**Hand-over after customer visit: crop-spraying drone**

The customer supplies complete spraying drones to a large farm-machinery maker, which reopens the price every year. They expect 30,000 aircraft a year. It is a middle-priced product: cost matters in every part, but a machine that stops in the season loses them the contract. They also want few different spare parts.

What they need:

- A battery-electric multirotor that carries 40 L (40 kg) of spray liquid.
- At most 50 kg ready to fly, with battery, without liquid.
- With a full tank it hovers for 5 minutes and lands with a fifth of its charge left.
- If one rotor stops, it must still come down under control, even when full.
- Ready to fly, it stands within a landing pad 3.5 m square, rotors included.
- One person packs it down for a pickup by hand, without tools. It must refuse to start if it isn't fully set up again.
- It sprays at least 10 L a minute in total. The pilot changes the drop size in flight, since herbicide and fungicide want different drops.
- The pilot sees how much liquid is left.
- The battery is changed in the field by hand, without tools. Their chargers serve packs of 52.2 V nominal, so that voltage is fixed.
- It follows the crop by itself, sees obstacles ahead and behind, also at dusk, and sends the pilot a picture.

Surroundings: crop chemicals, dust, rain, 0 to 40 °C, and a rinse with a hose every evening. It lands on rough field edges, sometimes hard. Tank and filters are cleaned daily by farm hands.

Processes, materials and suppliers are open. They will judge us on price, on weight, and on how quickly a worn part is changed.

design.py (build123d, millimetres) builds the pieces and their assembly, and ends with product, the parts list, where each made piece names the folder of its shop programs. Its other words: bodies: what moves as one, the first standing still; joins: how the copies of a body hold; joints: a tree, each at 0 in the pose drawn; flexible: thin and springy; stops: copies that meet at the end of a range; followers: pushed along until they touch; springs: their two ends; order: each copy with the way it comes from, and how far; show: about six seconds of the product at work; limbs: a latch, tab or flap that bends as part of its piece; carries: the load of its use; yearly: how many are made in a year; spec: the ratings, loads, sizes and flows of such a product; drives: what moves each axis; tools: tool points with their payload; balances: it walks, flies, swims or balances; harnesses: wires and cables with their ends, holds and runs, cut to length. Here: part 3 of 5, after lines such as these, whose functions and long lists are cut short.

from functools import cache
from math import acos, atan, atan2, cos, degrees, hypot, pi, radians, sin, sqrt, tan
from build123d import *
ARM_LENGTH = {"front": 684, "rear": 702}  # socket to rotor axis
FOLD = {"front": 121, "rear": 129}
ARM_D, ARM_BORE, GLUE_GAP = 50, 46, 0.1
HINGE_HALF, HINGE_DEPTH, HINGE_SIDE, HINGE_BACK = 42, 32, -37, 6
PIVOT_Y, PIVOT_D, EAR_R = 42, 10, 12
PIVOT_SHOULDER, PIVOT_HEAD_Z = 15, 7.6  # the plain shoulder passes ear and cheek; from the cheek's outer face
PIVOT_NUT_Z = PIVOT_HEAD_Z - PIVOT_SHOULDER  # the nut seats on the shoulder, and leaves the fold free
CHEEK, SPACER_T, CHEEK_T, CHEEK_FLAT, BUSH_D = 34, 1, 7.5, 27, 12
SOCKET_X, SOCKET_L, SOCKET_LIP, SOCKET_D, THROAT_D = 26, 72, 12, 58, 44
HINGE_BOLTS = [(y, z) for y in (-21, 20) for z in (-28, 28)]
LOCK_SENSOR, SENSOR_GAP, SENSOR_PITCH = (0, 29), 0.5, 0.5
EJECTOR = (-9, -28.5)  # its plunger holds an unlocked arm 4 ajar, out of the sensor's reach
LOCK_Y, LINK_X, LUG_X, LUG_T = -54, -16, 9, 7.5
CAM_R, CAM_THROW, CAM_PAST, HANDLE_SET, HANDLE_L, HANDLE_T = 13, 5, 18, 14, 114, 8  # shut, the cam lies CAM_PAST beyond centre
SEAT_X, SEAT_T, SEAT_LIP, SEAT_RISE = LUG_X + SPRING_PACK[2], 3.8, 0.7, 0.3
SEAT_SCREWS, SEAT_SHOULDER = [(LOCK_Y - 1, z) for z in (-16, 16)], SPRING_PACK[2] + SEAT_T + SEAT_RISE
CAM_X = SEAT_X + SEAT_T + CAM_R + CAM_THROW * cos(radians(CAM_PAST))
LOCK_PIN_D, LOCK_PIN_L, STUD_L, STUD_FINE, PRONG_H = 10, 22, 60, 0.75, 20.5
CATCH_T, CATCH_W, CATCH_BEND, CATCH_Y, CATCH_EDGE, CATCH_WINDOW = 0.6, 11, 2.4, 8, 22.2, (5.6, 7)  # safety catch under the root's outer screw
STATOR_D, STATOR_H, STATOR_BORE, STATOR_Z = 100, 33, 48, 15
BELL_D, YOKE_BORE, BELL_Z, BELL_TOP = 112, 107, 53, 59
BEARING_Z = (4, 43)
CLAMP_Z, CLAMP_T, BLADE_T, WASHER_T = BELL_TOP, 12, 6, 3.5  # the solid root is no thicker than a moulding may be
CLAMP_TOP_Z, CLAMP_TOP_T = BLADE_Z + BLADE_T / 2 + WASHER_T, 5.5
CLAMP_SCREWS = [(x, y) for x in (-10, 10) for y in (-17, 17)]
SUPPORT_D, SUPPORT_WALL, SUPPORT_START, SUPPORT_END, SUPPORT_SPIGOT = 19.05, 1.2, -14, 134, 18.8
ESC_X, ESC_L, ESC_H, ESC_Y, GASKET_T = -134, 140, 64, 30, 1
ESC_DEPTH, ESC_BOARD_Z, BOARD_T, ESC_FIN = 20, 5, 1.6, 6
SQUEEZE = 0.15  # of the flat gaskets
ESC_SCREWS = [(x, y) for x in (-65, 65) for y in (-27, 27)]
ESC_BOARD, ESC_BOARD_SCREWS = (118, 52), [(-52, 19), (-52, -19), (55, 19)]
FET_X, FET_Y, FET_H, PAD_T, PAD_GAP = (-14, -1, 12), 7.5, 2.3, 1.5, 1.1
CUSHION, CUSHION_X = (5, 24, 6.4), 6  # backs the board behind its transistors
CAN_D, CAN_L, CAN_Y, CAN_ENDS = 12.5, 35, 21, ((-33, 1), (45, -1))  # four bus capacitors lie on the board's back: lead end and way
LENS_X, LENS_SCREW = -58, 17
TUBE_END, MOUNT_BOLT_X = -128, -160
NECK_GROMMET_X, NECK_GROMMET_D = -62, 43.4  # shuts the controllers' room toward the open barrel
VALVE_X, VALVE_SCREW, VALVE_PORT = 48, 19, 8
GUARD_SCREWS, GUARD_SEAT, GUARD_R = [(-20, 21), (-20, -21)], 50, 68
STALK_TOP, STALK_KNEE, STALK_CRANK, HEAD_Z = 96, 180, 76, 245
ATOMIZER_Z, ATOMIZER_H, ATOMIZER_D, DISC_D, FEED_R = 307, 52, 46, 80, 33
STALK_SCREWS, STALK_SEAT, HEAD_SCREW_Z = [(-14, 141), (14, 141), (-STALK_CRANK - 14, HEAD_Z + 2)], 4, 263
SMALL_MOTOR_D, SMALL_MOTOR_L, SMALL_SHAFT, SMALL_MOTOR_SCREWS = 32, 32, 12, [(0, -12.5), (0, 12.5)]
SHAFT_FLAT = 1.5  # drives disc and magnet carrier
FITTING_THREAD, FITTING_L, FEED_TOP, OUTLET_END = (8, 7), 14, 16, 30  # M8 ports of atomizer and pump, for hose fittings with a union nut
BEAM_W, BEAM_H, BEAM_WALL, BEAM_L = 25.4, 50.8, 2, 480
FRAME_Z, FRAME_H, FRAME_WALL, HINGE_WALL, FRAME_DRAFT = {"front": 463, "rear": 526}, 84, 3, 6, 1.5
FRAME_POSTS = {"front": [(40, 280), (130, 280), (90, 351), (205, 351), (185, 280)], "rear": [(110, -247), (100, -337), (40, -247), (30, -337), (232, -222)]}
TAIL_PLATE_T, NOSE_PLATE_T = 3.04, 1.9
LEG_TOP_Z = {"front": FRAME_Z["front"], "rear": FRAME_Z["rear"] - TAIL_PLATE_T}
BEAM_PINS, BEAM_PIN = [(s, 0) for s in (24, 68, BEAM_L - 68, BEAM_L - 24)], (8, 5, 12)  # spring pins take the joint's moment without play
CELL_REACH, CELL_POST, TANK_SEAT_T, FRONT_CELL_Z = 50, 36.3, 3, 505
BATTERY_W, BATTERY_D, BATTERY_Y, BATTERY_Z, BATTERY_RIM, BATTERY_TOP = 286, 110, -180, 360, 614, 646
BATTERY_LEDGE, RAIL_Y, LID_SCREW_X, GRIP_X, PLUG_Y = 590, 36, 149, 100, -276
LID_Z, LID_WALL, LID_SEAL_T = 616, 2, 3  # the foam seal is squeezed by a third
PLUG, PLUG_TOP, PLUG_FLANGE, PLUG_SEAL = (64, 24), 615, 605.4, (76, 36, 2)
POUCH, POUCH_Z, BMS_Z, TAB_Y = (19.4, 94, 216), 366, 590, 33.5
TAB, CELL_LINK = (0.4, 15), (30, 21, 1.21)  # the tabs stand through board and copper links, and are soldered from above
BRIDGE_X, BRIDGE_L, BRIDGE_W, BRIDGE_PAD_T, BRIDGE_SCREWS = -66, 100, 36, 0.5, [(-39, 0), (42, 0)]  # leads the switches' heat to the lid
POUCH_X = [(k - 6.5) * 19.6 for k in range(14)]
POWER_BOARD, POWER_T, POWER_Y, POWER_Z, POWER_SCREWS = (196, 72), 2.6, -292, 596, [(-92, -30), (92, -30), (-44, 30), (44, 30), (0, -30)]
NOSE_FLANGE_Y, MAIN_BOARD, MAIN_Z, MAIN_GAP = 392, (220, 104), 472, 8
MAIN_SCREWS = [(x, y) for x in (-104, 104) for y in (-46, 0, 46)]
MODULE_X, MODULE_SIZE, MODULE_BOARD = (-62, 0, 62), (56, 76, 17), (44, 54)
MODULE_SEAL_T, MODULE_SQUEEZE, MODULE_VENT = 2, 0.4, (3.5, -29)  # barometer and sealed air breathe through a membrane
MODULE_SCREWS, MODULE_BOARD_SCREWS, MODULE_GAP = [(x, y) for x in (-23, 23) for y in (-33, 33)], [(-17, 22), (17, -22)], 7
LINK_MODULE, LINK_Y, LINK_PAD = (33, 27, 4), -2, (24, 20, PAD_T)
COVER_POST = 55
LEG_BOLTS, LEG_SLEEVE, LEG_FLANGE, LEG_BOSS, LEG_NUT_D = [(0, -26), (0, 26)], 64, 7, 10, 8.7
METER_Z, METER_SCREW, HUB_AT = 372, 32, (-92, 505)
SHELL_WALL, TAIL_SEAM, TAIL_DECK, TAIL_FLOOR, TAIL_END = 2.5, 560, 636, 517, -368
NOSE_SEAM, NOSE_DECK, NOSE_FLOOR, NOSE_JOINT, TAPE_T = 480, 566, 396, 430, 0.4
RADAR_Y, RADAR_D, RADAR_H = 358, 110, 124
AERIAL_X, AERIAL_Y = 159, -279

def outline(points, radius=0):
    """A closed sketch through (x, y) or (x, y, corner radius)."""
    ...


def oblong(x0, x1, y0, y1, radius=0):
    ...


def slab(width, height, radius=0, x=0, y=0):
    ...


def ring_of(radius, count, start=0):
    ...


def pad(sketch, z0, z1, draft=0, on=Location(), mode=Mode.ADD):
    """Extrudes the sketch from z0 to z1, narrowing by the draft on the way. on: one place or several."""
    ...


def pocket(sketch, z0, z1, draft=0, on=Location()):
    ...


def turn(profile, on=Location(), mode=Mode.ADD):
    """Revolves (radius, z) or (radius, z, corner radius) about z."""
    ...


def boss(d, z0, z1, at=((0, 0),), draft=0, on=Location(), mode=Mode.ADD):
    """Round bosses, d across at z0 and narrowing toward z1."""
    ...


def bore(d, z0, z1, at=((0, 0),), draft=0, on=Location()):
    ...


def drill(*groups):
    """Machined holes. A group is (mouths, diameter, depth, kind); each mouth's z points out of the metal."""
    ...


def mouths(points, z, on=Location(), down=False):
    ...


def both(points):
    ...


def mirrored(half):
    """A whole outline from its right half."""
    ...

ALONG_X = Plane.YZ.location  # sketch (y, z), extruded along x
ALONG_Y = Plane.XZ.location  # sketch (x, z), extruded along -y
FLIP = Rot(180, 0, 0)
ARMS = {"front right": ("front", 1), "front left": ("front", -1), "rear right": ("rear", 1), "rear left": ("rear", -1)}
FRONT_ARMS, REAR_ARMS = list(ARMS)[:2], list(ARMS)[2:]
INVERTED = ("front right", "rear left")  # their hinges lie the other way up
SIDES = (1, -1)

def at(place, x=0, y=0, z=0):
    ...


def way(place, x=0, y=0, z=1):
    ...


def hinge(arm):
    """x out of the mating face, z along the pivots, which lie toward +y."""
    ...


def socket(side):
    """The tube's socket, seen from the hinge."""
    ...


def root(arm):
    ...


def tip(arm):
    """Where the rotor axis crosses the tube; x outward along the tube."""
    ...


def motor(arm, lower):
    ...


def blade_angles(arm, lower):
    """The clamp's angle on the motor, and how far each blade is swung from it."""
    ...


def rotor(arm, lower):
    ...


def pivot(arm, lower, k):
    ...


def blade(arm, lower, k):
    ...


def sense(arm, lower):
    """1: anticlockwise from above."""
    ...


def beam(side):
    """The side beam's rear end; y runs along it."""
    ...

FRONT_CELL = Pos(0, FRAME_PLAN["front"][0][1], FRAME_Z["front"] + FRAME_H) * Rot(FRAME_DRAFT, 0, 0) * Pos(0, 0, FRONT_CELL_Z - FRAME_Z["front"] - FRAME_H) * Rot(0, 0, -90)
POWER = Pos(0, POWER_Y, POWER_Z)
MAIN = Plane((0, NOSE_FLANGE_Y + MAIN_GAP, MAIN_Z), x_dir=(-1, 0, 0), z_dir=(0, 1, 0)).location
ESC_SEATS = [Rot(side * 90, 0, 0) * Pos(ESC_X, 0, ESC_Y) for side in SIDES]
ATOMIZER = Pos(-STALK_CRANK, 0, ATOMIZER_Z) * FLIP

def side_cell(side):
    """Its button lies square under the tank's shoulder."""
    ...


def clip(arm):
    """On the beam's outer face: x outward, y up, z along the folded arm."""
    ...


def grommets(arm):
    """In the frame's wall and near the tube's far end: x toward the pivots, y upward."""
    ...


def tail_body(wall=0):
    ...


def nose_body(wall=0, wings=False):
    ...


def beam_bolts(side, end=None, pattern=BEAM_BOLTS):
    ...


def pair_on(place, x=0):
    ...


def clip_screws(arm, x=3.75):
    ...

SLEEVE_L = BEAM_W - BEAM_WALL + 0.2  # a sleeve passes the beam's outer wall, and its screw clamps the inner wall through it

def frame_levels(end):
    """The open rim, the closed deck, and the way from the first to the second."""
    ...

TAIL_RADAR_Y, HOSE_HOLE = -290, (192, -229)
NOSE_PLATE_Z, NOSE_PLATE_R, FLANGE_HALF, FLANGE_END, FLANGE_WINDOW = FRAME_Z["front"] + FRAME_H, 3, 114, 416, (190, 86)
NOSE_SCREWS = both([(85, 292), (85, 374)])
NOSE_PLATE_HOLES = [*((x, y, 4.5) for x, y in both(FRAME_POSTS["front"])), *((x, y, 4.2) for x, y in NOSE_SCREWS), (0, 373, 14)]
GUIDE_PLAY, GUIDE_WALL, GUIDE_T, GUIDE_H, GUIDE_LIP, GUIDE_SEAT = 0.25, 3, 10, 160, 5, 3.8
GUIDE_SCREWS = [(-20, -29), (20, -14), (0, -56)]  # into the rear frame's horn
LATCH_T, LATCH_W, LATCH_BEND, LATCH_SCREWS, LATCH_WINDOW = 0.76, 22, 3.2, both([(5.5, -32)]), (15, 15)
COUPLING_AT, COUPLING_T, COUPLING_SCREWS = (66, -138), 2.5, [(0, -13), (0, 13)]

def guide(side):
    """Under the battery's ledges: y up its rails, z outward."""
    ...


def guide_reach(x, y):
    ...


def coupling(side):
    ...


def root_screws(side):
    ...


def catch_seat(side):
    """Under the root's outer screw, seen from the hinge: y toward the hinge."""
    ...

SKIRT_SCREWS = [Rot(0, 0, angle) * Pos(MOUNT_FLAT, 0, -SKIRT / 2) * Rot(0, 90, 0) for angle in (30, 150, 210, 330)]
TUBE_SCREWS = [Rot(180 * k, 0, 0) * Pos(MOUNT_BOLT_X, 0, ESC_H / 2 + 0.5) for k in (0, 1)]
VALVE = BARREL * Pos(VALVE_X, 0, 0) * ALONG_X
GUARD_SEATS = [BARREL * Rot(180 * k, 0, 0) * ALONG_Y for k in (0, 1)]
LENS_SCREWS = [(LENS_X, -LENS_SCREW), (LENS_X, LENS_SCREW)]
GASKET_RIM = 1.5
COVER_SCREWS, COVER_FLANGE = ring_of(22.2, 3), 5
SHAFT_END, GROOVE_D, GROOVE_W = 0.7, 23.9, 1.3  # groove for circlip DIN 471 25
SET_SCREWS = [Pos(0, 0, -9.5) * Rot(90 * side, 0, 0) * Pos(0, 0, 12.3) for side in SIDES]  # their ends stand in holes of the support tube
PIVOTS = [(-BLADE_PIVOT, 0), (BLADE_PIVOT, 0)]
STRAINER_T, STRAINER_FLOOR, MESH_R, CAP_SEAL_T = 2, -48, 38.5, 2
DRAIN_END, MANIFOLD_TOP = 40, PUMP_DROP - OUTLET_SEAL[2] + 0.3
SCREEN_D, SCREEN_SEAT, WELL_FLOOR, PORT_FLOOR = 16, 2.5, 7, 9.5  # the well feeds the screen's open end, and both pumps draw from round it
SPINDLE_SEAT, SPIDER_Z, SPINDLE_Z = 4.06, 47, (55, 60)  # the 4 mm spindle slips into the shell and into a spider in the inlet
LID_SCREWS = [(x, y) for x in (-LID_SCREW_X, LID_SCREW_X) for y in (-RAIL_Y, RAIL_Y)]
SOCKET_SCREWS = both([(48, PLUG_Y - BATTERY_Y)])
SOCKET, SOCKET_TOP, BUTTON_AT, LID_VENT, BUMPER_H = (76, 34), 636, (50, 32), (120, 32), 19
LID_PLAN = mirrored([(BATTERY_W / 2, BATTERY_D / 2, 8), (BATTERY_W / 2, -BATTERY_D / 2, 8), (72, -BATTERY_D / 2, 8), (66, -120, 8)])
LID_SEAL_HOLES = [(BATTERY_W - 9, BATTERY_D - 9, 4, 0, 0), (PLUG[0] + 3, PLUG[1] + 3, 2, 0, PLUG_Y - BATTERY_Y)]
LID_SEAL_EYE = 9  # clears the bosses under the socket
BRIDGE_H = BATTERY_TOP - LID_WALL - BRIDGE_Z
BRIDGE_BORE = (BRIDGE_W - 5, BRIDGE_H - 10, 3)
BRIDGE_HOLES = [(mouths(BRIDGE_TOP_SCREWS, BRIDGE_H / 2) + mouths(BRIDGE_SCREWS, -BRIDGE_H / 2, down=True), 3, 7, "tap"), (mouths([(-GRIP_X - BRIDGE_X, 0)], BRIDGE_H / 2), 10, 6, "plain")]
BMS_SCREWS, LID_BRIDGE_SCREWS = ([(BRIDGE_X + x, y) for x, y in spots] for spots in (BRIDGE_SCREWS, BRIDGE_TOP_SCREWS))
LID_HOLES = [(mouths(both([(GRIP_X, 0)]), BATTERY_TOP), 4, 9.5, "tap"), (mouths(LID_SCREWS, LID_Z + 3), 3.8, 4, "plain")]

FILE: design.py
def make_battery_lid(blank=False):
    roof, plan = BATTERY_TOP - LID_WALL, outline(LID_PLAN)
    with BuildPart() as part:
        pad(plan, LID_Z, BATTERY_TOP, 3)
        chamfer(part.edges().group_by(Axis.Z)[-1], 1)
        for x, y in LID_SCREWS:
            pad(slab(17, 12, 3, x - (2.5 if x > 0 else -2.5), y), LID_Z, LID_Z + 3, 1)
        pad(oblong(-1.2, 1.2, -48, 20), BATTERY_TOP, BATTERY_TOP + 4, 5, [Pos(x, 0, 0) for x in range(-72, 73, 8) if abs(x) != -LID_BRIDGE_SCREWS[1][0]])  # cooling ribs
        pocket(Face(plan.outer_wire().offset_2d(-LID_WALL)), LID_Z, roof, 3)
        boss(9, roof, roof - 12, both([(GRIP_X, 0)]), 2)
        boss(13, roof, SOCKET_TOP, SOCKET_SCREWS, 2)
        bore(8.5, BATTERY_TOP, SOCKET_TOP + SHELL_WALL, SOCKET_SCREWS, 3)
        bore(4, SOCKET_TOP + SHELL_WALL, SOCKET_TOP, SOCKET_SCREWS, 3)
        bore(12.4, BATTERY_TOP, roof, [BUTTON_AT], 3)
        bore(3.6, BATTERY_TOP, roof, [*LID_BRIDGE_SCREWS, LID_VENT], 3)
        if not blank:
            drill(*LID_HOLES)
    return part.part


def make_lid_seal():
    with BuildPart() as part:  # also seals the socket to the floor of the head
        pad(outline(LID_PLAN), 0, LID_SEAL_T)
        for hole in LID_SEAL_HOLES:
            pocket(slab(*hole), 0, LID_SEAL_T)
        bore(LID_SEAL_EYE, 0, LID_SEAL_T, SOCKET_SCREWS)
    return part.part


def make_plug_seal():
    with BuildPart() as part:  # between the plug's flange and the frame's deck
        pad(slab(*PLUG_SEAL[:2], 4), 0, PLUG_SEAL[2])
        pocket(slab(*PLUG, 2), 0, PLUG_SEAL[2])
    return part.part


def make_heat_bridge():
    with BuildPart() as part:
        pad(slab(BRIDGE_W, BRIDGE_H, 1), -BRIDGE_L / 2, BRIDGE_L / 2, on=ALONG_X)
        pocket(slab(*BRIDGE_BORE), -BRIDGE_L / 2, BRIDGE_L / 2, on=ALONG_X)
        drill(*BRIDGE_HOLES)
    return part.part


LINK_SLOTS = both([((POUCH_X[1] - POUCH_X[0]) / 2, 0)])


def make_cell_link():
    with BuildPart() as part:
        pad(slab(*CELL_LINK[:2], 2), 0, CELL_LINK[2])
        for x, y in LINK_SLOTS:
            pocket(slab(*TAB_SLOT, 0.6, x, y), 0, CELL_LINK[2])
    return part.part


def make_battery_handle():
    def arch(thin):
        return Face(Wire([Edge.make_three_point_arc((-GRIP_X + 6 + 2 * thin, 2), (0, 32 - thin), (GRIP_X - 6 - 2 * thin, 2)), Edge.make_line((GRIP_X - 6 - 2 * thin, 2), (GRIP_X - 13 + 2 * thin, 2)),
                          Edge.make_three_point_arc((GRIP_X - 13 + 2 * thin, 2), (0, 28 + thin), (13 - GRIP_X - 2 * thin, 2)), Edge.make_line((13 - GRIP_X - 2 * thin, 2), (-GRIP_X + 6 + 2 * thin, 2))]))

    with BuildPart() as part:
        for side in SIDES:
            loft([ALONG_Y * arch(0), ALONG_Y * Pos(0, 0, 12 * side) * arch(0.25)], ruled=True)
            pad(oblong(-13, 13, -1, 4), 0, 13 * side, 1, [Pos(x, 0, 0) * ALONG_Y for x in (2 - GRIP_X, GRIP_X - 2)])
        split(bisect_by=Plane.XY)
        bore(4.6, 0, 4, both([(GRIP_X, 0)]), 1)
    return part.part


# ==== Covers
def wells(points, skin, seat, on=Location()):
    """Screw wells from the skin down to a seat."""
    inward = 1 if seat > skin else -1
    boss(13, seat, skin + inward, points, -1, on)
    bore(9, seat - inward * SHELL_WALL, skin - inward, points, -1, on)
    bore(4.5, seat, seat - inward * SHELL_WALL, points, on=on)


def tail_gaps(mode):
    """Where the rear hinges and their locks come out."""
    for side in SIDES:
        for z in (524, 622):
            pad(outline([(side * 150, -200), (side * 150, -341), (side * 200, -366), (side * 300, -366), (side * 300, -200)]), TAIL_SEAM, z, 1.5, mode=mode)


def tail_openings():
    pocket(oblong(-300, 300, -216, 0), 500, 700)
    pocket(outline(mirrored([(156, -237), (166, -215)])), 500, 700)
    tail_gaps(Mode.SUBTRACT)


POD_H = 12


def make_tail_cover():
    pods = both([(AERIAL_X, AERIAL_Y)])
    with BuildPart() as part:
        add(tail_body())
        boss(50, TAIL_DECK - 1, TAIL_DECK + POD_H, pods, 10)
        add(tail_body(SHELL_WALL), mode=Mode.SUBTRACT)
        split(bisect_by=Plane.XY.offset(TAIL_SEAM))
        bore(45.5, TAIL_DECK - 3, TAIL_DECK + POD_H - SHELL_WALL, pods, 10)
        bore(12.2, TAIL_DECK, TAIL_DECK + POD_H, pods)
        wells(both(FRAME_POSTS["rear"][:2]), TAIL_DECK, FRAME_Z["rear"] + FRAME_H)
        pocket(outline(mirrored([(80, -230, 0), (70, -304, 8)])), 620, 660)  # the battery's head
        tail_openings()
    return part.part


TAIL_RADAR_SCREWS = both([(28, TAIL_RADAR_Y)])


def make_tail_pan():
    posts = both(FRAME_POSTS["rear"][:2])
    with BuildPart() as part:
        add(tail_body())
        add(tail_body(SHELL_WALL), mode=Mode.SUBTRACT)
        split(bisect_by=Plane.XY.offset(TAIL_SEAM), keep=Keep.BOTTOM)
        boss(10, TAIL_FLOOR + 1, LEG_TOP_Z["rear"], posts, 2)
        bore(4.5, TAIL_FLOOR, LEG_TOP_Z["rear"], posts)
        bore(3.4, TAIL_FLOOR, TAIL_FLOOR + SHELL_WALL, TAIL_RADAR_SCREWS)
        bore(14, TAIL_FLOOR, TAIL_FLOOR + SHELL_WALL, [(0, TAIL_RADAR_Y)])
        pocket(slab(34, 4, 1.5, 0, -248), TAIL_FLOOR + SHELL_WALL, TAIL_FLOOR, 2, [Pos(x, 0, 0) for x in range(-66, 67, 44)])  # drains
        for side in SIDES:  # leg sockets
            pocket(outline([(side * 124, -200), (side * 124, -316, 12), (side * 300, -316), (side * 300, -200)]), 500, 600)
        tail_openings()
    return part.part


RADAR_SCREWS = [(x, RADAR_Y + y) for x, y in ring_of(40, 4, 45)]
NOSE_GAP = [(200, 470), (200, 534), (257, 526), (258, 553), (364, 553), (368, 470)]
RADAR_SEAT = NOSE_DECK + 6


def make_nose_cover():
    with BuildPart() as part:
        add(nose_body(0, True))
        boss(RADAR_D + 12, NOSE_DECK - 1, RADAR_SEAT, [(0, RADAR_Y)], 35)
        add(nose_body(SHELL_WALL, True), mode=Mode.SUBTRACT)
        pad(oblong(-300, 300, 215, NOSE_JOINT), NOSE_SEAM, 600, mode=Mode.INTERSECT)
        bore(RADAR_D + 8, NOSE_DECK - 3, RADAR_SEAT - SHELL_WALL, [(0, RADAR_Y)], 35)
        pocket(outline(mirrored([(141, 270), (192, 214)])), 470, 600)  # tank
        pocket(outline(NOSE_GAP), -300, 300, on=ALONG_X)  # frame
        wells(NOSE_SCREWS, NOSE_DECK, NOSE_PLATE_Z + NOSE_PLATE_T)
        bore(4.5, RADAR_SEAT, NOSE_DECK, RADAR_SCREWS)
        bore(14, RADAR_SEAT, NOSE_DECK, [NOSE_PLATE_HOLES[-1][:2]])
    return part.part


CAMERA_Y = 396
PAN_EDGE = [(338, 380), (340, FRAME_Z["front"] - 1), (364, FRAME_Z["front"] - 1), (368, NOSE_SEAM)]
CAMERA_SCREWS = both([(18, CAMERA_Y)])


def make_nose_pan():
    with BuildPart() as part:
        add(nose_body())
        add(nose_body(SHELL_WALL), mode=Mode.SUBTRACT)
        pad(outline([*PAN_EDGE, (NOSE_JOINT, NOSE_SEAM), (NOSE_JOINT, 380)]), -300, 300, on=ALONG_X, mode=Mode.INTERSECT)
        wells(both(FRAME_POSTS["front"][2:3]), NOSE_FLOOR, FRAME_Z["front"])
        bore(3.4, NOSE_FLOOR, NOSE_FLOOR + SHELL_WALL, CAMERA_SCREWS)
        bore(12, NOSE_FLOOR, NOSE_FLOOR + SHELL_WALL, [(0, CAMERA_Y + 18)])
    return part.part


LAMP_SEATS = [Plane((side * 108, 474.2, 520), x_dir=(-1, side * 0.6, 0), z_dir=(side * 0.6, 1, 0.2)).location for side in SIDES]
VISION = Plane((0, 477, 430), x_dir=(-1, 0, 0), z_dir=(0, 1, -0.3)).location
VISION_SCREWS = [(-40, 0), (40, 0)]
FRONT_COVER_HOLES = [(LAMP_SEATS, 12.2, 4, "plain"), (mouths(VISION_SCREWS, 0, VISION), 3.4, 4, "plain"), ([VISION], 12, 4, "plain")]
COVER_BOLTS = [MAIN_SCREWS[1], MAIN_SCREWS[4]]


def make_front_cover(blank=False):
    seat = BOARD_T + COVER_POST
    with BuildPart(mode=Mode.PRIVATE) as inner:
        boss(13, seat, 110, COVER_BOLTS, -1, MAIN)
        for x in (-60, -20, 20, 60):
            pad(slab(1.4, 70, 0, x, 22), 86, 110, -0.5, MAIN)
        add(nose_body(1), mode=Mode.INTERSECT)
    with BuildPart() as part:
        add(nose_body())
        add(nose_body(SHELL_WALL), mode=Mode.SUBTRACT)
        split(bisect_by=Plane.XZ.offset(-NOSE_JOINT - TAPE_T), keep=Keep.BOTTOM)
        add(inner.part)
        bore(9, seat + SHELL_WALL, 110, COVER_BOLTS, -1, MAIN)
        bore(3.4, seat, seat + SHELL_WALL, COVER_BOLTS, on=MAIN)
        if not blank:
            drill(*FRONT_COVER_HOLES)
    return part.part


# ==== Modules
MODULE_ROOM = mirrored([(16, -35, 2), (25, -26, 2), (25, 26, 2), (16, 35, 2)])
MODULE_HOLES = [(mouths(MODULE_SCREWS, 0, down=True), 3, 8, "tap"), (mouths(MODULE_BOARD_SCREWS, MODULE_GAP + BOARD_T - MODULE_SEAL_T, down=True), 3, 7.5, "tap"), (mouths([MODULE_VENT], MODULE_SIZE[2]), 2.5, 3, "plain")]


def make_module_case(blank=False):
    width, height, depth = MODULE_SIZE
    with BuildPart() as part:
        pad(slab(width, height, 5), 0, depth, 1)
        pad(slab(2.2, height - 8), depth, depth + 5, 4, [Pos(x, 0, 0) for x in range(-21, 22, 7)])
        pocket(outline(MODULE_ROOM), 0, depth - 2, 2)
        boss(7, depth - 2, MODULE_GAP + BOARD_T - MODULE_SEAL_T, MODULE_BOARD_SCREWS, 2)
        pad(slab(5, LINK_PAD[1], 1, 0, LINK_Y), depth - 2, MODULE_GAP + BOARD_T - MODULE_SEAL_T + LINK_MODULE[2] + PAD_GAP, 2, [Pos(x, 0, 0) for x in (-8, 0, 8)])  # take the link module's heat
        if not blank:
            drill(*MODULE_HOLES)
    return part.part


def make_module_gasket():
    with BuildPart() as part:
        pad(slab(MODULE_SIZE[0] + GASKET_RIM, MODULE_SIZE[1] + GASKET_RIM, 5), 0, MODULE_SEAL_T)
        pocket(outline(MODULE_ROOM), 0, MODULE_SEAL_T)
        bore(3.4, 0, MODULE_SEAL_T, MODULE_SCREWS)
    return part.part

# ==== Boards, bare
def make_board(size, screw_holes, table=None, thickness=BOARD_T, pins=(), slots=()):
    with BuildPart() as part:
        pad(slab(*size), 0, thickness)
        for d, spot in [(3.2, spot) for spot in screw_holes] + [(PLUG_PIN_D, spot) for spot in pins] + heavy_holes(table or {}):
            bore(d, 0, thickness, [spot])
        for x, y in slots:
            pocket(slab(*TAB_SLOT, 0.6, x, y), 0, thickness)
    return part.part


MAIN_HOLES = MAIN_SCREWS + [(centre + x, y) for centre in MODULE_X for x, y in MODULE_SCREWS]
BMS_BOARD, TAB_SLOT, TAB_SLOTS = (272, 92), (1.3, 16), [(x, y) for x in POUCH_X for y in (-TAB_Y, TAB_Y)]
PLUG_PIN_D, PLUG_PINS = 1.5, both([(x, PLUG_Y - POWER_Y + y) for x in (9, 14.5, 20, 25.5) for y in (-8.4, -2.8, 2.8, 8.4)])


# ==== Bought units
def arm_tube_ends(end):
    return SOCKET_LIP, ARM_LENGTH[end] + TUBE_END


def make_arm_tube(arm):
    end, side = ARMS[arm]
    with BuildPart() as part:
        boss(ARM_D, *arm_tube_ends(end), on=ALONG_X * Rot(0, 0, 45))
        bore(ARM_BORE, *arm_tube_ends(end), on=ALONG_X * Rot(0, 0, 45))
        bore(5.2, 0, -12, on=[socket(side).inverse() * screw for screw in root_screws(side)] + [root(arm).inverse() * tip(arm) * screw for screw in TUBE_SCREWS])
    return part.part


def make_stator():
    top = STATOR_Z + STATOR_H
    with BuildPart() as part:
        turn([(STATOR_BORE / 2, STATOR_Z), (28, STATOR_Z), (28, 9, 2), (47, 9, 2), (47, STATOR_Z), (STATOR_D / 2, STATOR_Z), (STATOR_D / 2, top), (47, top), (47, top + 5, 2), (30, top + 5, 2), (30, top), (STATOR_BORE / 2, top)])
    return part.part


def make_magnet_ring():
    with BuildPart() as part:
        turn([(YOKE_BORE / 2, 8), (BELL_D / 2, 8), (BELL_D / 2, BELL_Z), (YOKE_BORE / 2, BELL_Z), (YOKE_BORE / 2, STATOR_Z + STATOR_H), (STATOR_D / 2 + 0.6, STATOR_Z + STATOR_H), (STATOR_D / 2 + 0.6, STATOR_Z), (YOKE_BORE / 2, STATOR_Z)])
    return part.part


def make_circlip():
    with BuildPart() as part:
        boss(29.5, 0, 1.2, [(0, -0.4)])
        pad(slab(11, 5, 1.5, 0, 13.6), 0, 1.2)
        bore(GROOVE_D, 0, 1.2)
        pocket(oblong(-1, 1, 0, 20), 0, 1.2)
        bore(2, 0, 1.2, both([(3.2, 14)]))
    return part.part


def make_pivot_bush():
    with BuildPart() as part:
        turn([(PIVOT_D / 2 + 0.02, 0), (9, 0), (9, SPACER_T), (BUSH_D / 2, SPACER_T), (BUSH_D / 2, 7), (PIVOT_D / 2 + 0.02, 7)])
    return part.part


def hexagon(flats):
    return outline(ring_of(flats / sqrt(3), 6))


def make_pivot_screw():
    r = PIVOT_D / 2 - 0.02
    with BuildPart() as part:
        turn([(0, -PIVOT_SHOULDER - 11), (4, -PIVOT_SHOULDER - 11), (4, -PIVOT_SHOULDER), (r, -PIVOT_SHOULDER), (r, 0), (8, 0), (8, 4), (0, 4)])
        pocket(hexagon(5), 4, 1)
    return part.part


CAP_HEADS = {3: (5.5, 2.5), 4: (7, 3), 5: (8.5, 4), 6: (10, 5), 8: (13, 6)}
BUTTON_HEADS = {3: (5.7, 1.65, 2), 4: (7.6, 2.2, 2.5), 5: (9.5, 2.75, 3), 6: (10.5, 3.3, 4), 8: (14, 4.4, 5)}
NUTS = {4: (7, 5), 6: (10, 7), 8: (13, 9), 12: (15, 3)}


def make_cap_screw(d, length):
    with BuildPart() as part:
        turn([(0, -length), (d / 2, -length), (d / 2, 0), (CAP_HEADS[d][0] / 2, 0), (CAP_HEADS[d][0] / 2, d), (0, d)])
        pocket(hexagon(CAP_HEADS[d][1]), d, d / 2)
    return part.part


def make_button_screw(d, length):
    head, high, key = BUTTON_HEADS[d]
    with BuildPart() as part:
        turn([(0, -length), (d / 2, -length), (d / 2, 0), (head / 2, 0), (head / 2, high / 4), (0.7 * key, high), (0, high)])
        pocket(hexagon(key), high, high / 3)
    return part.part


def make_set_screw(d, length):
    with BuildPart() as part:
        turn([(0, -length), (0.38 * d, -length), (d / 2, 0.12 * d - length), (d / 2, 0), (0, 0)])
        pocket(hexagon(d / 2), 0, -0.52 * d)
    return part.part


def make_tapping_screw(d, length):
    with BuildPart() as part:
        turn([(0, -length), (0.1 * d, -length), (d / 2, 0.8 * d - length), (d / 2, 0), (0.95 * d, 0), (0.95 * d, 0.48 * d), (0.62 * d, 0.83 * d), (0, 0.83 * d)])
        pocket(slab(d, 0.25 * d), 0.83 * d, 0.4 * d, on=[Location(), Rot(0, 0, 90)])
    return part.part


def make_nut(d):
    with BuildPart() as part:
        pad(hexagon(NUTS[d][0]), 0, NUTS[d][1])
        bore(d, 0, NUTS[d][1])
    return part.part


def make_turned(profile):
    with BuildPart() as part:
        turn(profile)
    return part.part


SPINDLE = [(0, SPINDLE_Z[0] + 0.3), (2, SPINDLE_Z[0] + 0.3), (2, SPINDLE_Z[1]), (3.5, SPINDLE_Z[1]), (3.5, 61.7), (2, 61.7), (2, 95.3), (0, 95.3)]


def make_lock_stud():
    with BuildPart() as part:  # coarse and fine thread: with the handle open, one turn of a key sets the lock by 0.25
        boss(6, 0, -STUD_L)
        pocket(hexagon(2.5), 0, -3)
    return part.part


def make_seat_screw():
    with BuildPart() as part:
        turn([(0, -SEAT_SHOULDER - 7), (2, -SEAT_SHOULDER - 7), (2, -SEAT_SHOULDER), (2.48, -SEAT_SHOULDER), (2.48, 0), (4.25, 0), (4.25, 3), (0, 3)])
        pocket(hexagon(2.5), 3, 1)
    return part.part


def make_spring_plunger():
    with BuildPart() as part:  # its pin is pressed in
        turn([(0, -HINGE_DEPTH + 0.5), (4, -HINGE_DEPTH + 0.5), (4, -1), (1.75, -1), (1.75, 0, 0.5), (0, 0)])
        pocket(slab(2, 1.2, 0, 3.2), -1, -2.5, on=[Location(), Rot(0, 0, 180)])
    return part.part


PROXIMITY_SWITCH = [(0, -HINGE_DEPTH - 1), (2.5, -HINGE_DEPTH - 1), (2.5, -SENSOR_GAP), (0, -SENSOR_GAP)]
TANK_NUT = [(0, -11), (3, -11), (3, 0), (4.5, 0), (4.5, 1), (2, 1), (2, -10), (0, -10)]
LEVEL_SWITCH = [(0, -16), (6, -10), (6, 2), (9, 2), (9, 8), (0, 8)]
BEAM_NUT = [(2, -10), (3, -10), (3, 0), (2, 0)]
TANK_GROMMET = [(5.8, -7), (7.8, -7), (8.25, -5), (8.25, 0), (11, 0), (11, 2), (5.8, 2)]
VENT = [(0, -8), (6, -8), (6, 0), (27, 0), (29, 3), (27, 11, 3), (12, 11), (10, 13), (0, 13)]
BUTTON = [(0, -14), (6, -14), (6, 0), (7.5, 0), (7, 2), (0, 2)]
VENT_PATCH = [(0, 0), (5, 0), (5, 0.3), (0, 0.3)]
FILLER_MESH = [(0, 0), (MESH_R, 0), (MESH_R, 1.5), (MESH_R - 3, 1.5), (MESH_R - 3, 0.5), (0, 0.5)]
SATELLITE_AERIAL = [(0, -8), (6, -8), (6, 0), (19, 0), (17.5, 32, 4), (0, 32)]
ROD_AERIAL = [(0, SUPPORT_END), (SUPPORT_D / 2 + 0.05, SUPPORT_END), (SUPPORT_D / 2 + 0.05, 104), (12, 104), (12, 138), (9, 146), (6, 214, 3), (0, 214)]
CLINCH_NUT = [(1.5, -0.9), (2.1, -0.9), (2.1, 0), (3.15, 0), (3.15, 1.5), (1.5, 1.5)]
LEG_NUT = [(3, -0.9), (LEG_NUT_D / 2, -0.9), (LEG_NUT_D / 2, 0), (5.5, 0), (5.5, 4), (3, 4)]
STANDOFF = [(1.5, -NOSE_PLATE_T), (2.1, -NOSE_PLATE_T), (2.1, 0), (3, 0), (3, MAIN_GAP), (1.5, MAIN_GAP)]


def make_cover_post():
    with BuildPart() as part:
        pad(hexagon(5.5), 0, COVER_POST)
        boss(3, 0, -7)
        bore(3, COVER_POST, COVER_POST - 8)
    return part.part


def make_o_ring(bore_d, cord):
    with BuildPart() as part:
        Torus((bore_d + cord) / 2, cord / 2)
    return part.part


def make_block(width, depth, height, holes=()):
    with BuildPart() as part:
        pad(slab(width, depth), 0, height)
        for hole in holes:
            bore(3.2, 0, height, [hole])
    return part.part


def make_bus_capacitor():
    with BuildPart() as part:  # on a bead of adhesive; its leads are bent into the board
        boss(CAN_D, 0, CAN_L, [(0, -CAN_D / 2 - 0.1)], on=ALONG_X)
        pad(oblong(2, CAN_L - 2, -2, 2), 0, -1)
        for y in (-2.5, 2.5):
            pad(outline([(-3.3, 0), (-2.7, 0), (-2.7, -6, 1), (1, -6), (1, -6.6), (-3.3, -6.6, 1.6)]), y - 0.3, y + 0.3, on=ALONG_Y)
    return part.part


def make_small_motor():
    with BuildPart() as part:
        boss(SMALL_MOTOR_D, 0, SMALL_MOTOR_L)
        bore(5.1, 0, 26)
        bore(3, 0, 6, SMALL_MOTOR_SCREWS)
    return part.part


def make_small_motor_shaft():
    with BuildPart() as part:
        boss(5, 26, -SMALL_SHAFT)
        boss(4, -SMALL_SHAFT, -SMALL_SHAFT - 13)
        pocket(oblong(SHAFT_FLAT, 3, -3, 3), -SMALL_SHAFT, -SMALL_SHAFT - 13)
    return part.part


def make_valve():
    with BuildPart() as part:
        pad(slab(30, 2 * VALVE_SCREW + 9, 4), 0, 3)
        pad(slab(32, 28, 5), 3, 16)
        turn([(0, 16), (14, 16), (14, 38, 3), (0, 38)])
        boss(13, 0, -6, [(-VALVE_PORT, 4)])
        boss(11, 0, -6, [(VALVE_PORT, 4)])
        bore(5.5, -6, 10, both([(VALVE_PORT, 4)]))
        pocket(slab(2 * VALVE_PORT, 5, 0, 0, 4), 5, 10)
        bore(3.4, 0, 3, [(0, -VALVE_SCREW), (0, VALVE_SCREW)])
    return part.part


def make_hose_fitting(hose):
    d, length = FITTING_THREAD
    with BuildPart() as part:  # its nut draws the hose onto a spigot of the hose's bore
        boss(d, 0, -length)
        pad(hexagon(hose + 2), 0, 4)
        turn([(0, 4), (hose / 2 + 1.8, 4), (hose / 2 + 1.8, FITTING_L - 1), (hose / 2 + 0.8, FITTING_L), (0, FITTING_L)])
        bore(5, -length, FITTING_L)
    return part.part


def make_filter_screen():
    with BuildPart() as part:
        boss(SCREEN_D, -SCREEN_SEAT, DRAIN_END + 0.2)
        bore(SCREEN_D - 1.6, -SCREEN_SEAT, DRAIN_END + 0.2)
        pocket(slab(SCREEN_D + 2, 8), 2, DRAIN_END - 3, on=[Location(), Rot(0, 0, 90)])
    return part.part


def make_load_cell():
    with BuildPart() as part:
        pad(outline([(0, -22), (12, -22), (12, -13), (CELL_REACH + 10, -13), (CELL_REACH + 10, 13), (12, 13), (12, 22), (0, 22)]), -11, 11, on=ALONG_Y)
        pocket(slab(26, 18, 8, 29), -11, 11, on=ALONG_Y)
        turn([(0, 13), (9, 13), (9, CELL_POST - 2), (5, CELL_POST), (0, CELL_POST)], Pos(CELL_REACH, 0, 0))
        bore(5, 0, 11, on=pair_on(Location()))
    return part.part


METER_PORT, METER_HALF = (12, 17), 48


def make_flow_meter():
    with BuildPart() as part:
        pad(slab(50, 68, 4), 0, 32)
        pad(slab(2 * METER_SCREW + 12, 14, 4), 0, 3)
        boss(16, -METER_HALF, METER_HALF, both([METER_PORT]), on=ALONG_Y)
        bore(7, -METER_HALF, METER_HALF, both([METER_PORT]), on=ALONG_Y)
        bore(4.5, 0, 3, both([(METER_SCREW, 0)]))
    return part.part


COUPLING_IN, COUPLING_OUT = -12, (57, 16)


def make_hose_coupling():
    reach, top = COUPLING_OUT
    with BuildPart() as part:
        pad(slab(17, 34, 4), 0, COUPLING_T)
        boss(12, 0, COUPLING_IN)
        boss(16, COUPLING_T, reach + 9)
        boss(14, 0, -top, [(0, reach)], on=ALONG_Y)
        bore(7, COUPLING_IN, reach + 4)
        bore(6.5, 0, -top, [(0, reach)], on=ALONG_Y)
        bore(3.2, 0, COUPLING_T, COUPLING_SCREWS)
    return part.part


def make_tank_hub():
    with BuildPart() as part:
        pad(slab(64, 32, 5), 0, 20)
        pad(slab(12, 56, 4), 0, 3)
        bore(4.5, 0, 3, [(0, -22), (0, 22)])
    return part.part


def make_pouch_cell():
    with BuildPart() as part:
        pad(slab(*POUCH[:2], 2), 0, POUCH[2])
        for y in (-TAB_Y, TAB_Y):
            pad(slab(6, 20, 0, 0, y), POUCH[2], BMS_Z - POUCH_Z)  # the sleeve's saddle, on which the board lies
            pad(slab(*TAB, 0, 0, y), BMS_Z - POUCH_Z, BMS_Z - POUCH_Z + 5)
    return part.part


BLADES, GUIDE_PINS = (-22, -12, 12, 22), both([(28, 0)])


def make_battery_plug():
    with BuildPart() as part:
        pad(slab(*PLUG, 2), POWER_Z + POWER_T, PLUG_TOP)
        pad(slab(*PLUG_SEAL[:2], 4), PLUG_FLANGE - 2.5, PLUG_FLANGE)
        pad(slab(2, 18), PLUG_TOP, LID_Z + 13, on=[Pos(x, 0, 0) for x in BLADES])
        pad(slab(2, 18), LID_Z + 13, LID_Z + 15, 20, [Pos(x, 0, 0) for x in BLADES])
        turn([(0, PLUG_TOP), (2, PLUG_TOP), (2, LID_Z + 15), (0.6, LID_Z + 18), (0, LID_Z + 18)], [Pos(x, y) for x, y in GUIDE_PINS])
    return part.part


def make_battery_socket():
    with BuildPart() as part:
        pad(slab(*SOCKET, 2), LID_Z, SOCKET_TOP)
        pad(slab(108, 14, 3), SOCKET_TOP - 4, SOCKET_TOP)
        pocket(slab(2, 20), LID_Z, LID_Z + 16, on=[Pos(x, 0, 0) for x in BLADES])
        pocket(slab(4.6, 22.6), LID_Z, LID_Z + 2.5, 25, [Pos(x, 0, 0) for x in BLADES])
        turn([(0, LID_Z), (3.2, LID_Z), (2.15, LID_Z + 2), (2.15, LID_Z + 18.5), (0, LID_Z + 18.5)], [Pos(x, y) for x, y in GUIDE_PINS], Mode.SUBTRACT)
        bore(3.8, SOCKET_TOP - 4, SOCKET_TOP, [(x, 0) for x, _ in SOCKET_SCREWS])
    return part.part


def make_nose_radar():
    r = RADAR_D / 2
    with BuildPart() as part:
        turn([(0, 0), (r - 1, 0), (r - 1, 22), (r, 22), (r - 3, RADAR_H - 8, 7), (0, RADAR_H - 8)], Pos(0, RADAR_Y, 0))
        bore(4, 0, 9, RADAR_SCREWS)
    return part.part


def make_tail_radar():
    with BuildPart() as part:
        pad(slab(84, 46, 6, 0, TAIL_RADAR_Y), 0, -68, 2)
        fillet(part.edges().group_by(Axis.Z)[0], 3)
        bore(3, 0, -7, TAIL_RADAR_SCREWS)
    return part.part


def make_binocular_camera():
    with BuildPart() as part:
        pad(slab(124, 24, 8), 0, 16, 4)
        boss(15, 16, 19, both([(48, 0)]), 10)
        bore(3, 0, 7, VISION_SCREWS)
    return part.part


def make_cover_tape():
    with BuildPart() as part:  # squeezed to half
        add(nose_body(0.2))
        add(nose_body(SHELL_WALL - 0.2), mode=Mode.SUBTRACT)
        pad(oblong(-300, 300, NOSE_JOINT, NOSE_JOINT + TAPE_T), 300, 600, mode=Mode.INTERSECT)
    return part.part


def make_spot_lamp():
    with BuildPart() as part:
        pad(slab(50, 26, 12), 0, 5, 10)
        boss(18, 5, 8, both([(11.5, 0)]), 35)
        boss(12, 0, -9)
    return part.part


CAMERA_DROP = 30


def make_camera_yoke():
    with BuildPart() as part:
        pad(slab(56, 52, 6), 0, -8)
        for x in (-24, 24):
            pad(outline([(-14, -8), (14, -8), (12, -CAMERA_DROP - 12, 10), (-12, -CAMERA_DROP - 12, 10)]), x - 4, x + 4, on=ALONG_X)
        bore(8.1, -25, 25, [(0, -CAMERA_DROP)], on=ALONG_X)
        bore(3, 0, -7, [(x, 0) for x, _ in CAMERA_SCREWS])
    return part.part


def make_camera_head():
    with BuildPart() as part:
        boss(36, -19.8, 19.8, [(0, -CAMERA_DROP)], on=ALONG_X)
        boss(8, -24.9, 24.9, [(0, -CAMERA_DROP)], on=ALONG_X)
        boss(18, 0, -24, [(0, -CAMERA_DROP)], on=ALONG_Y)
    return part.part


# ==== Assembly: every copy is placed by the step that fits it
PLACES, BODIES, JOINS, JOINTS, DRIVES, STOPS, NAMED = {}, {"frame": []}, [], [], [], [], {}
FOLLOWERS, SPRINGS = [], []
UP, DOWN = (0, 0, 1), (0, 0, -1)


def fit(steps, body, piece, places, source=UP, travel=None, join=None):
    """Adds copies of a piece to a body. They come from source, a direction in their own coordinates. join: (copy, how)."""
    names, by_way = [], {}
    for place in places if isinstance(places, list) else [places]:
        PLACES.setdefault(piece, []).append(place)
        names.append(f"{piece}-{len(PLACES[piece])}")
        by_way.setdefault(tuple(way(place, *source)), []).append(names[-1])
    steps += [{"put": put, "from": list(toward), "travel": travel or 45} for toward, put in by_way.items()]
    BODIES.setdefault(body, []).extend(names)
    JOINS.extend([name, *join] for name in names if join)
    return names if isinstance(places, list) else names[0]


def screws(steps, body, piece, places):
    # Screws in tapped metal carry a thread-locking patch, which their standard names leave out
    return fit(steps, body, piece, list(places), UP, float(piece.rpartition("x")[2]) + 1)


def unit(steps, parts, place, source=UP, travel=60):
    """The fixed and the moving part of one bought unit, put in together."""
    names = [fit([], body, piece, place) for body, piece in parts]
    steps.append({"put": names, "from": way(place, *source), "travel": travel})
    return names


def group(steps, name, inner, place, source=UP, travel=100):
    steps += [{"group": name, "steps": inner}, {"put": ["@" + name], "from": way(place, *source), "travel": travel}]


def hinge_joint(name, on, place, **words):
    JOINTS.append({"name": name, "type": "hinge", "on": on, "moves": name, "at": at(place), "axis": way(place), **words})


def rotor_name(arm, lower):
    return f"{arm} {('upper', 'lower')[lower]} rotor"


def build_motor(arm, lower):
    steps, fixed, turning, seat, hub = [], arm + " arm", rotor_name(arm, lower), motor(arm, lower), rotor(arm, lower)
    base = fit(steps, fixed, "Motor base", seat)
    bearings = [unit(steps, [(fixed, "Bearing outer ring"), (turning, "Bearing inner ring")], seat * Pos(0, 0, z), source, 30) for z, source in zip(BEARING_Z, (DOWN, UP))]
    stator = NAMED[arm, lower, "stator"] = fit(steps, fixed, "Stator", seat, travel=50, join=(base, "glue"))
    bell_steps = []
    bell = fit(bell_steps, turning, "Motor bell", hub)
    shaft = fit(bell_steps, turning, "Rotor shaft", hub, travel=65, join=(bell, "press"))
    ring = fit(bell_steps, turning, "Magnet ring", hub, DOWN, 60, (bell, "glue"))
    group(steps, turning + " bell", bell_steps, seat, travel=65)
    for outer, inner in bearings:
        JOINS.extend([[outer, base, "press"], [inner, shaft, "press"]])
    fit(steps, turning, "Circlip", hub * Pos(0, 0, BEARING_Z[0] - 1.2), DOWN, 20, (shaft, "snap"))
    cover_steps = []
    cover = fit(cover_steps, fixed, "Bearing cover", seat)
    if lower:
        NAMED[arm, "support"] = fit(cover_steps, fixed, "Support tube", seat, travel=20, join=(cover, "press"))
        screws(cover_steps, fixed, "Set screw M3x4", [seat * screw for screw in SET_SCREWS])
    group(steps, turning + " cover", cover_steps, seat, DOWN, 150)
    screws(steps, fixed, "Button screw M3x12", mouths(COVER_SCREWS, -COVER_FLANGE, seat, True))
    hinge_joint(turning, fixed, seat * Rot(180 * (sense(arm, 0) < 0), 0, 0))
    DRIVES.append({"joint": turning, "by": [stator, ring], "rated": 10, "peak": 19, "speed": 14400})  # the speed controllers cap it at 2400 rpm
    return steps


def build_rotor(steps, arm, lower):
    body, hub = rotor_name(arm, lower), rotor(arm, lower)
    fit(steps, body, "Cooling cover", hub, travel=85)
    fit(steps, body, "Clamp base", hub, travel=85)
    for k in (0, 1):
        name, centre, swung = f"{body} blade {k + 1}", pivot(arm, lower, k), blade_angles(arm, lower)[1][k]
        fit(steps, body, "Blade washer", centre * Pos(0, 0, -BLADE_T / 2 - WASHER_T))
        wing = fit(steps, name, "Anticlockwise blade" if sense(arm, lower) > 0 else "Clockwise blade", blade(arm, lower, k), DOWN if lower else UP, 70)
        fit(steps, body, "Blade sleeve", centre * Pos(0, 0, -BLADE_T / 2 - WASHER_T), travel=15)
        washer = fit(steps, body, "Blade washer", centre * Pos(0, 0, BLADE_T / 2))
        hinge_joint(name, body, centre, range=[-BLADE_FOLD - swung, BLADE_FOLD - swung], holds_by=[washer, wing])  # the pivot screw sets the drag
    fit(steps, body, "Clamp top", hub * Pos(0, 0, CLAMP_TOP_Z), travel=60)
    top = CLAMP_TOP_Z + CLAMP_TOP_T
    screws(steps, body, "Button screw M8x30", mouths(PIVOTS, top, hub))
    if lower:
        fit(steps, body, "Lock washer", mouths(CLAMP_SCREWS, top, hub), travel=8)
    else:
        fit(steps, body, "Hub cap", hub * Pos(0, 0, top))
    screws(steps, body, "Button screw M5x40", mouths(CLAMP_SCREWS, top + 2, hub))


def build_controller(arm, k):
    steps, stuffed, body, place = [], [], arm + " arm", tip(arm) * ESC_SEATS[k] * Pos(0, 0, GASKET_T - SQUEEZE)
    case = fit(steps, body, "Controller case", place)
    lens = ESC_DEPTH + GASKET_T - SQUEEZE
    fit(steps, body, "Lens gasket", place * Pos(LENS_X, 0, ESC_DEPTH))
    fit(steps, body, "Lamp lens", place * Pos(LENS_X, 0, lens))
    screws(steps, body, "Button screw M3x8", mouths(LENS_SCREWS, lens + 2, place))
    fit(steps, body, "Thermal pad", place * Pos(FET_X[1], 0, ESC_BOARD_Z + BOARD_T + FET_H), DOWN, join=(case, "glue"))
    board = NAMED[arm, k, "board"] = fit(stuffed, body, "Controller board", place * Pos(0, 0, ESC_BOARD_Z), DOWN)
    cans = [place * Pos(x, y, ESC_BOARD_Z) * Rot(0, 0, 90 - 90 * toward) for x, toward in CAN_ENDS for y in (-CAN_Y, CAN_Y)]
    fit(stuffed, body, "Bus capacitor", cans, DOWN, join=(board, "solder"))
    group(steps, rotor_name(arm, 1 - k) + " board", stuffed, place, DOWN, 45)
    screws(steps, body, "Button screw M3x8", mouths(ESC_BOARD_SCREWS, ESC_BOARD_Z, place, True))
    return steps, place


def small_motor(steps, fixed, turning, place, speed):
    case, shaft = unit(steps, [(fixed, "Spray motor"), (turning, "Spray motor shaft")], place, travel=80)
    screws(steps, fixed, "Button screw M3x8", mouths(SMALL_MOTOR_SCREWS, -3, place, True))
    hinge_joint(turning, fixed, place)
    DRIVES.append({"joint": turning, "by": [case, shaft], "rated": 0.1, "peak": 0.2, "speed": speed})
    NAMED[turning] = case


def build_stalk(steps, arm):
    inner, body, turning, seat = [], arm + " arm", arm + " atomizer", motor(arm, 1)
    place = seat * ATOMIZER
    housing = fit(inner, body, "Atomizer housing", place)
    NAMED[arm, "atomizer"] = fit(inner, body, "Atomizer fitting", place * Pos(FEED_R, 0, FEED_TOP), travel=10)
    fit(inner, body, "Feed plate", place, DOWN, join=(housing, "weld"))
    small_motor(inner, body, turning, place * Pos(0, 0, 3), 96000)  # 50 micron drops at top speed and low flow
    disc_steps = []
    disc = NAMED[arm, "disc"] = fit(disc_steps, turning, "Atomizer disc", place)
    fit(disc_steps, turning, "Disc ring", place, join=(disc, "weld"))
    group(inner, turning + " disc", disc_steps, place, DOWN, 30)
    fit(inner, turning, "Lock nut M4", place * Pos(0, 0, -16) * FLIP, travel=12)
    fit(inner, body, "Stalk body", seat, (0, 1, 0), 70)
    group(steps, turning, inner, seat, (0, 1, 0), 70)
    fit(steps, body, "Stalk cover", seat, (0, -1, 0), 70)
    head = [(-STALK_CRANK, HEAD_SCREW_Z)]
    screws(steps, body, "Tapping screw 2.9x9.5", mouths(STALK_SCREWS, STALK_SEAT, seat * ALONG_Y) + mouths(head, 26, seat * ALONG_Y) + mouths(head, -26, seat * ALONG_Y, True))


def build_arm(steps, arm):
    (end, side), inner, body, knuckle, outer = ARMS[arm], [], arm + " arm", hinge(arm), tip(arm)
    hand, back = "Right" if side > 0 else "Left", knuckle * ALONG_X
    heel = NAMED[arm, "root"] = fit(inner, body, hand + " arm root", knuckle)
    packs = fit(inner, body, "Lock spring", mouths(SEAT_SCREWS, LUG_X, back), travel=10)
    seat = fit(inner, arm + " seat", "Cam seat", back * Pos(LOCK_Y, 0, SEAT_X), (-1, 0, 0), 30)
    fit(inner, body, "Seat screw", mouths(SEAT_SCREWS, LUG_X + SEAT_SHOULDER, back), travel=16)
    JOINTS.append({"name": arm + " seat", "type": "slide", "on": body, "moves": arm + " seat", "at": at(back, LOCK_Y, 0, SEAT_X), "axis": way(back), "range": [-SEAT_RISE, SEAT_RISE]})
    SPRINGS.extend({"copy": pack, "from": [body, at(back, *spot, LUG_X)], "to": [arm + " seat", at(back, *spot, SEAT_X)]} for pack, spot in zip(packs, SEAT_SCREWS))
    tube = NAMED[arm, "tube"] = fit(inner, body, arm.capitalize() + " tube", root(arm), (1, 0, 0), 70, (heel, "glue"))
    fit(inner, body, "Safety catch", knuckle * catch_seat(side))
    screws(inner, body, "Button screw M5x8", [knuckle * screw * Pos(0, 0, lift) for screw, lift in zip(root_screws(side), (CATCH_T, 0))])
    NAMED[arm, 1, "grommet"] = fit(inner, body, end.capitalize() + " grommet", grommets(arm)[1], DOWN if arm in INVERTED else UP, 115, (tube, "press"))
    mount_steps = []
    mount = NAMED[arm, "mount"] = fit(mount_steps, body, "Motor mount", outer, join=(tube, "glue"))
    NAMED[arm, "neck"] = fit(mount_steps, body, end.capitalize() + " mount grommet", outer * Pos(NECK_GROMMET_X, 0, 0) * ALONG_X, DOWN, 150, (mount, "press"))
    group(inner, arm + " mount", mount_steps, outer, (1, 0, 0), 85)
    screws(inner, body, "Cap screw M5x10", [outer * screw for screw in TUBE_SCREWS])
    group(steps, body, inner, knuckle, (1, 0, 0), 40)
    fit(steps, body, "Pivot screw", [knuckle * ear * Pos(0, 0, PIVOT_HEAD_Z) for ear in EARS], travel=27)
    fit(steps, body, "Lock nut M8", [knuckle * ear * Pos(0, 0, PIVOT_NUT_Z) * FLIP for ear in EARS], travel=12)
    link, lock, cam = arm + " link", arm + " lock", knuckle * Pos(CAM_X, LOCK_Y, 0)
    fit(steps, link, "Lock pin", knuckle * Pos(LINK_X, LOCK_Y, 0), travel=35)
    handle_steps = []
    handle = fit(handle_steps, lock, hand + " lock handle", cam * Rot(0, 0, HANDLE_SET))
    fit(handle_steps, link, "Cam pin", cam, travel=35)
    fit(handle_steps, link, "Lock stud", cam * Pos(4.5, 0, 0) * ALONG_X, DOWN, 22)
    group(steps, lock, handle_steps, knuckle, (1, 0, 0), 34)
    hinge_joint(link, "frame", knuckle * Pos(LINK_X, LOCK_Y, 0) * FLIP, range=[0, LINK_RANGE[end]], after={arm + " catch": CATCH_FREE, lock: LOCK_FREE}, holds_by="hand")
    hinge_joint(lock, link, cam * FLIP, range=[0, LOCK_RANGE[end]], after={arm + " catch": CATCH_FREE}, holds_by=[handle, seat])
    FOLLOWERS.append({"joint": arm + " seat", "between": [seat, handle], "toward": 1})
    hinge_joint(body, "frame", knuckle * Pos(0, PIVOT_Y, 0), range=[0, FOLD[end]], after=stowed(arm), holds_by=[handle, seat])  # folded, the clip holds it
    FOLLOWERS.append({"joint": arm + " clip", "between": [NAMED[arm, "clip"], tube], "toward": -1})
    STOPS.extend([{"joint": body, "at": 0, "between": [heel, NAMED[arm, "base"]]}, {"joint": body, "at": FOLD[end], "between": [tube, NAMED[arm, "clip"]]}])


def build_drive_unit(steps, arm):
    end, body, outer = ARMS[arm][0], arm + " arm", tip(arm)
    for lower in (0, 1):
        group(steps, rotor_name(arm, lower) + " motor", build_motor(arm, lower), motor(arm, lower), travel=30)
        screws(steps, body, "Cap screw M5x10", [motor(arm, lower) * screw for screw in SKIRT_SCREWS])
    if end == "front":
        for seat in GUARD_SEATS:
            fit(steps, body, "Motor guard", outer * seat, travel=80)
            screws(steps, body, "Button screw M4x10", mouths(GUARD_SCREWS, GUARD_SEAT + SHELL_WALL, outer * seat))
    else:
        NAMED[arm, "valve"] = fit(steps, body, "Valve", outer * VALVE)
        screws(steps, body, "Button screw M3x10", mouths([(0, -VALVE_SCREW), (0, VALVE_SCREW)], 3, outer * VALVE))
    for k in (0, 1):
        fit(steps, body, "Controller gasket", outer * ESC_SEATS[k])
        fit(steps, body, "Board cushion", outer * ESC_SEATS[k] * Pos(CUSHION_X, 0, 0), join=(NAMED[arm, "mount"], "glue"))
        case_steps, place = build_controller(arm, k)
        group(steps, rotor_name(arm, 1 - k) + " controller", case_steps, place, travel=50)
        screws(steps, body, "Cap screw M3x25", mouths(ESC_SCREWS, ESC_DEPTH, place))
    for lower in (0, 1):
        build_rotor(steps, arm, lower)
    if end == "front":
        NAMED[arm, "aerial"] = fit(steps, body, "Rod aerial", motor(arm, 1), join=(NAMED[arm, "support"], "glue"))
    else:
        build_stalk(steps, arm)


EARS = [Pos(0, PIVOT_Y, 0) * Rot(180 * k, 0, 0) * Pos(0, 0, CHEEK) for k in (0, 1)]
BLADE_FOLD, CATCH_FREE, LOCK_FREE, LINK_FREE = 101, 8, 66, 29
LOCK_RANGE, LINK_RANGE = {"front": 125, "rear": 119}, {"front": 71, "rear": 34}


def blades_toward(arm, lower, heading, lag=0):
    """Joint values that lay both blades side by side, at a heading from the arm."""
    start, swung = blade_angles(arm, lower)
    name, turn_by = rotor_name(arm, lower), ((-heading if lower else heading) + lag - 90 - start + 180) % 360 - 180
    return {name: turn_by * sense(arm, 0), name + " blade 1": 75 - lag - swung[0], name + " blade 2": -75 - lag - swung[1]}


def released(arm, upper, lower, lag=0):
    side = ARMS[arm][1]
    return {arm + " catch": CATCH_FREE, arm + " lock": LOCK_FREE, arm + " link": LINK_FREE, **blades_toward(arm, 0, upper * side, lag * side), **blades_toward(arm, 1, lower * side)}


def stowed(arm):
    """What is moved by hand before an arm is folded; the rear arm goes first."""
    front, rear = (end + " " + arm.split()[1] for end in FOLD)
    if arm == rear:
        return {**released(front, 160, 45), **released(rear, 268, 215, 21)}
    return {**released(front, 160, 45), **released(rear, 0, 215), rear + " arm": FOLD["rear"]}


def through_bolts(steps, heads, sleeve="Beam sleeve", screw="Button screw M6x35"):
    seats = [head * Pos(0, 0, BEAM_WALL - BEAM_W) for head in heads]
    fit(steps, "frame", sleeve, seats, travel=BEAM_W + 2)
    screws(steps, "frame", screw, [seat * Pos(0, 0, SLEEVE_L) for seat in seats])


def beam_joint(steps, side, end):
    pins = [m * Pos(0, 0, BEAM_WALL + 1 - BEAM_W) * FLIP for m in beam_bolts(side, end, BEAM_PINS)]
    fit(steps, "frame", "Beam pin", pins, travel=14, join=(NAMED[end + " frame"], "press"))
    through_bolts(steps, beam_bolts(side, end))

def build_frame(steps):
    NAMED["rear frame"] = fit(steps, "frame", "Rear frame", Location())
    for side in SIDES:
        NAMED[side, "beam"] = fit(steps, "frame", "Right beam" if side > 0 else "Left beam", beam(side), way(beam(side).inverse(), side, 0, 0), 90)
        beam_joint(steps, side, "rear")
        if side > 0:
            NAMED["front frame"] = fit(steps, "frame", "Front frame", Location(), (-1, 0.2, 0), 30)
        beam_joint(steps, side, "front")
    for arm, (end, _) in ARMS.items():
        back = hinge(arm) * ALONG_X
        NAMED[arm, 0, "grommet"] = fit(steps, "frame", end.capitalize() + " grommet", grommets(arm)[0], DOWN if arm in INVERTED else UP, 20, (NAMED[end + " frame"], "press"))
        base = NAMED[arm, "base"] = fit(steps, "frame", "Hinge base", hinge(arm), (1, 0, 0))
        for bolt in sorted(HINGE_BOLTS, key=lambda p: -at(back, *p)[2] * frame_levels(end)[2]):  # deepest first, while a spanner reaches it
            screws(steps, "frame", "Cap screw M6x20", mouths([bolt], HINGE_BACK - HINGE_DEPTH, back))
            fit(steps, "frame", "Lock nut M6", mouths([bolt], -HINGE_DEPTH - HINGE_WALL, back, True), travel=9)
        NAMED[arm, "switch"] = fit(steps, "frame", "Lock switch", back * Pos(*LOCK_SENSOR))
        fit(steps, "frame", "Arm ejector", back * Pos(*EJECTOR))
        fit(steps, "frame", "Pivot bush", [hinge(arm) * ear for ear in EARS], DOWN, 12, (base, "press"))
    for side in SIDES:
        place = side_cell(side)
        NAMED[side, "cell"] = fit(steps, "frame", "Load cell", place, (1, 0, 0))
        through_bolts(steps, [m * FLIP for m in pair_on(place, -BEAM_W)], "Cell sleeve", "Button screw M5x35")
        inner, place, hand = [], guide(side), "Right" if side > 0 else "Left"
        NAMED[side, "guide"] = fit(inner, "frame", hand + " battery guide", place)
        fit(inner, "frame", "Latch spring", place * Pos(0, 0, GUIDE_T))
        screws(inner, "frame", "Tapping screw 2.9x9.5", mouths(LATCH_SCREWS, GUIDE_T + LATCH_T, place))
        NAMED[side, "coupling"] = fit(inner, "frame", "Hose coupling", coupling(side))
        screws(inner, "frame", "Tapping screw 2.9x9.5", mouths(COUPLING_SCREWS, COUPLING_T, coupling(side)))
        group(steps, hand.lower() + " battery guide", inner, place, DOWN, 75)
        fit(steps, "frame", "Button screw M4x10", [place * Pos(side * x, y, guide_reach(x, y) - GUIDE_SEAT) * FLIP for x, y in GUIDE_SCREWS])
    NAMED[0, "cell"] = fit(steps, "frame", "Load cell", FRONT_CELL, (1, 0, 0))
    screws(steps, "frame", "Cap screw M5x10", [m * FLIP for m in pair_on(FRONT_CELL, -FRAME_WALL)])
    for arm in ARMS:
        fit(steps, "frame", "Beam nut", clip_screws(arm, 0), travel=12, join=(NAMED[ARMS[arm][1], "beam"], "crimp"))
        NAMED[arm, "clip"] = fit(steps, "frame", "Upper arm clip" if arm in FRONT_ARMS else "Lower arm clip", clip(arm), (1, 0, 0))
        screws(steps, "frame", "Button screw M4x12", clip_screws(arm))
    inner = []
    board = fit(inner, "frame", "Power board", POWER)
    fit(inner, "frame", "Battery plug", Pos(0, PLUG_Y, 0), join=(board, "solder"))
    fit(inner, "frame", "Plug seal", Pos(0, PLUG_Y, PLUG_FLANGE))
    group(steps, "power board", inner, POWER, DOWN, 110)
    screws(steps, "frame", "Button screw M3x8", mouths(POWER_SCREWS, 0, POWER, True))


def bolted(steps, piece, seat, reach):
    screws(steps, "frame", piece, mouths([(0, 0)], reach, seat))
    fit(steps, "frame", "Lock nut M4", mouths([(0, 0)], -reach, seat, True), travel=10)
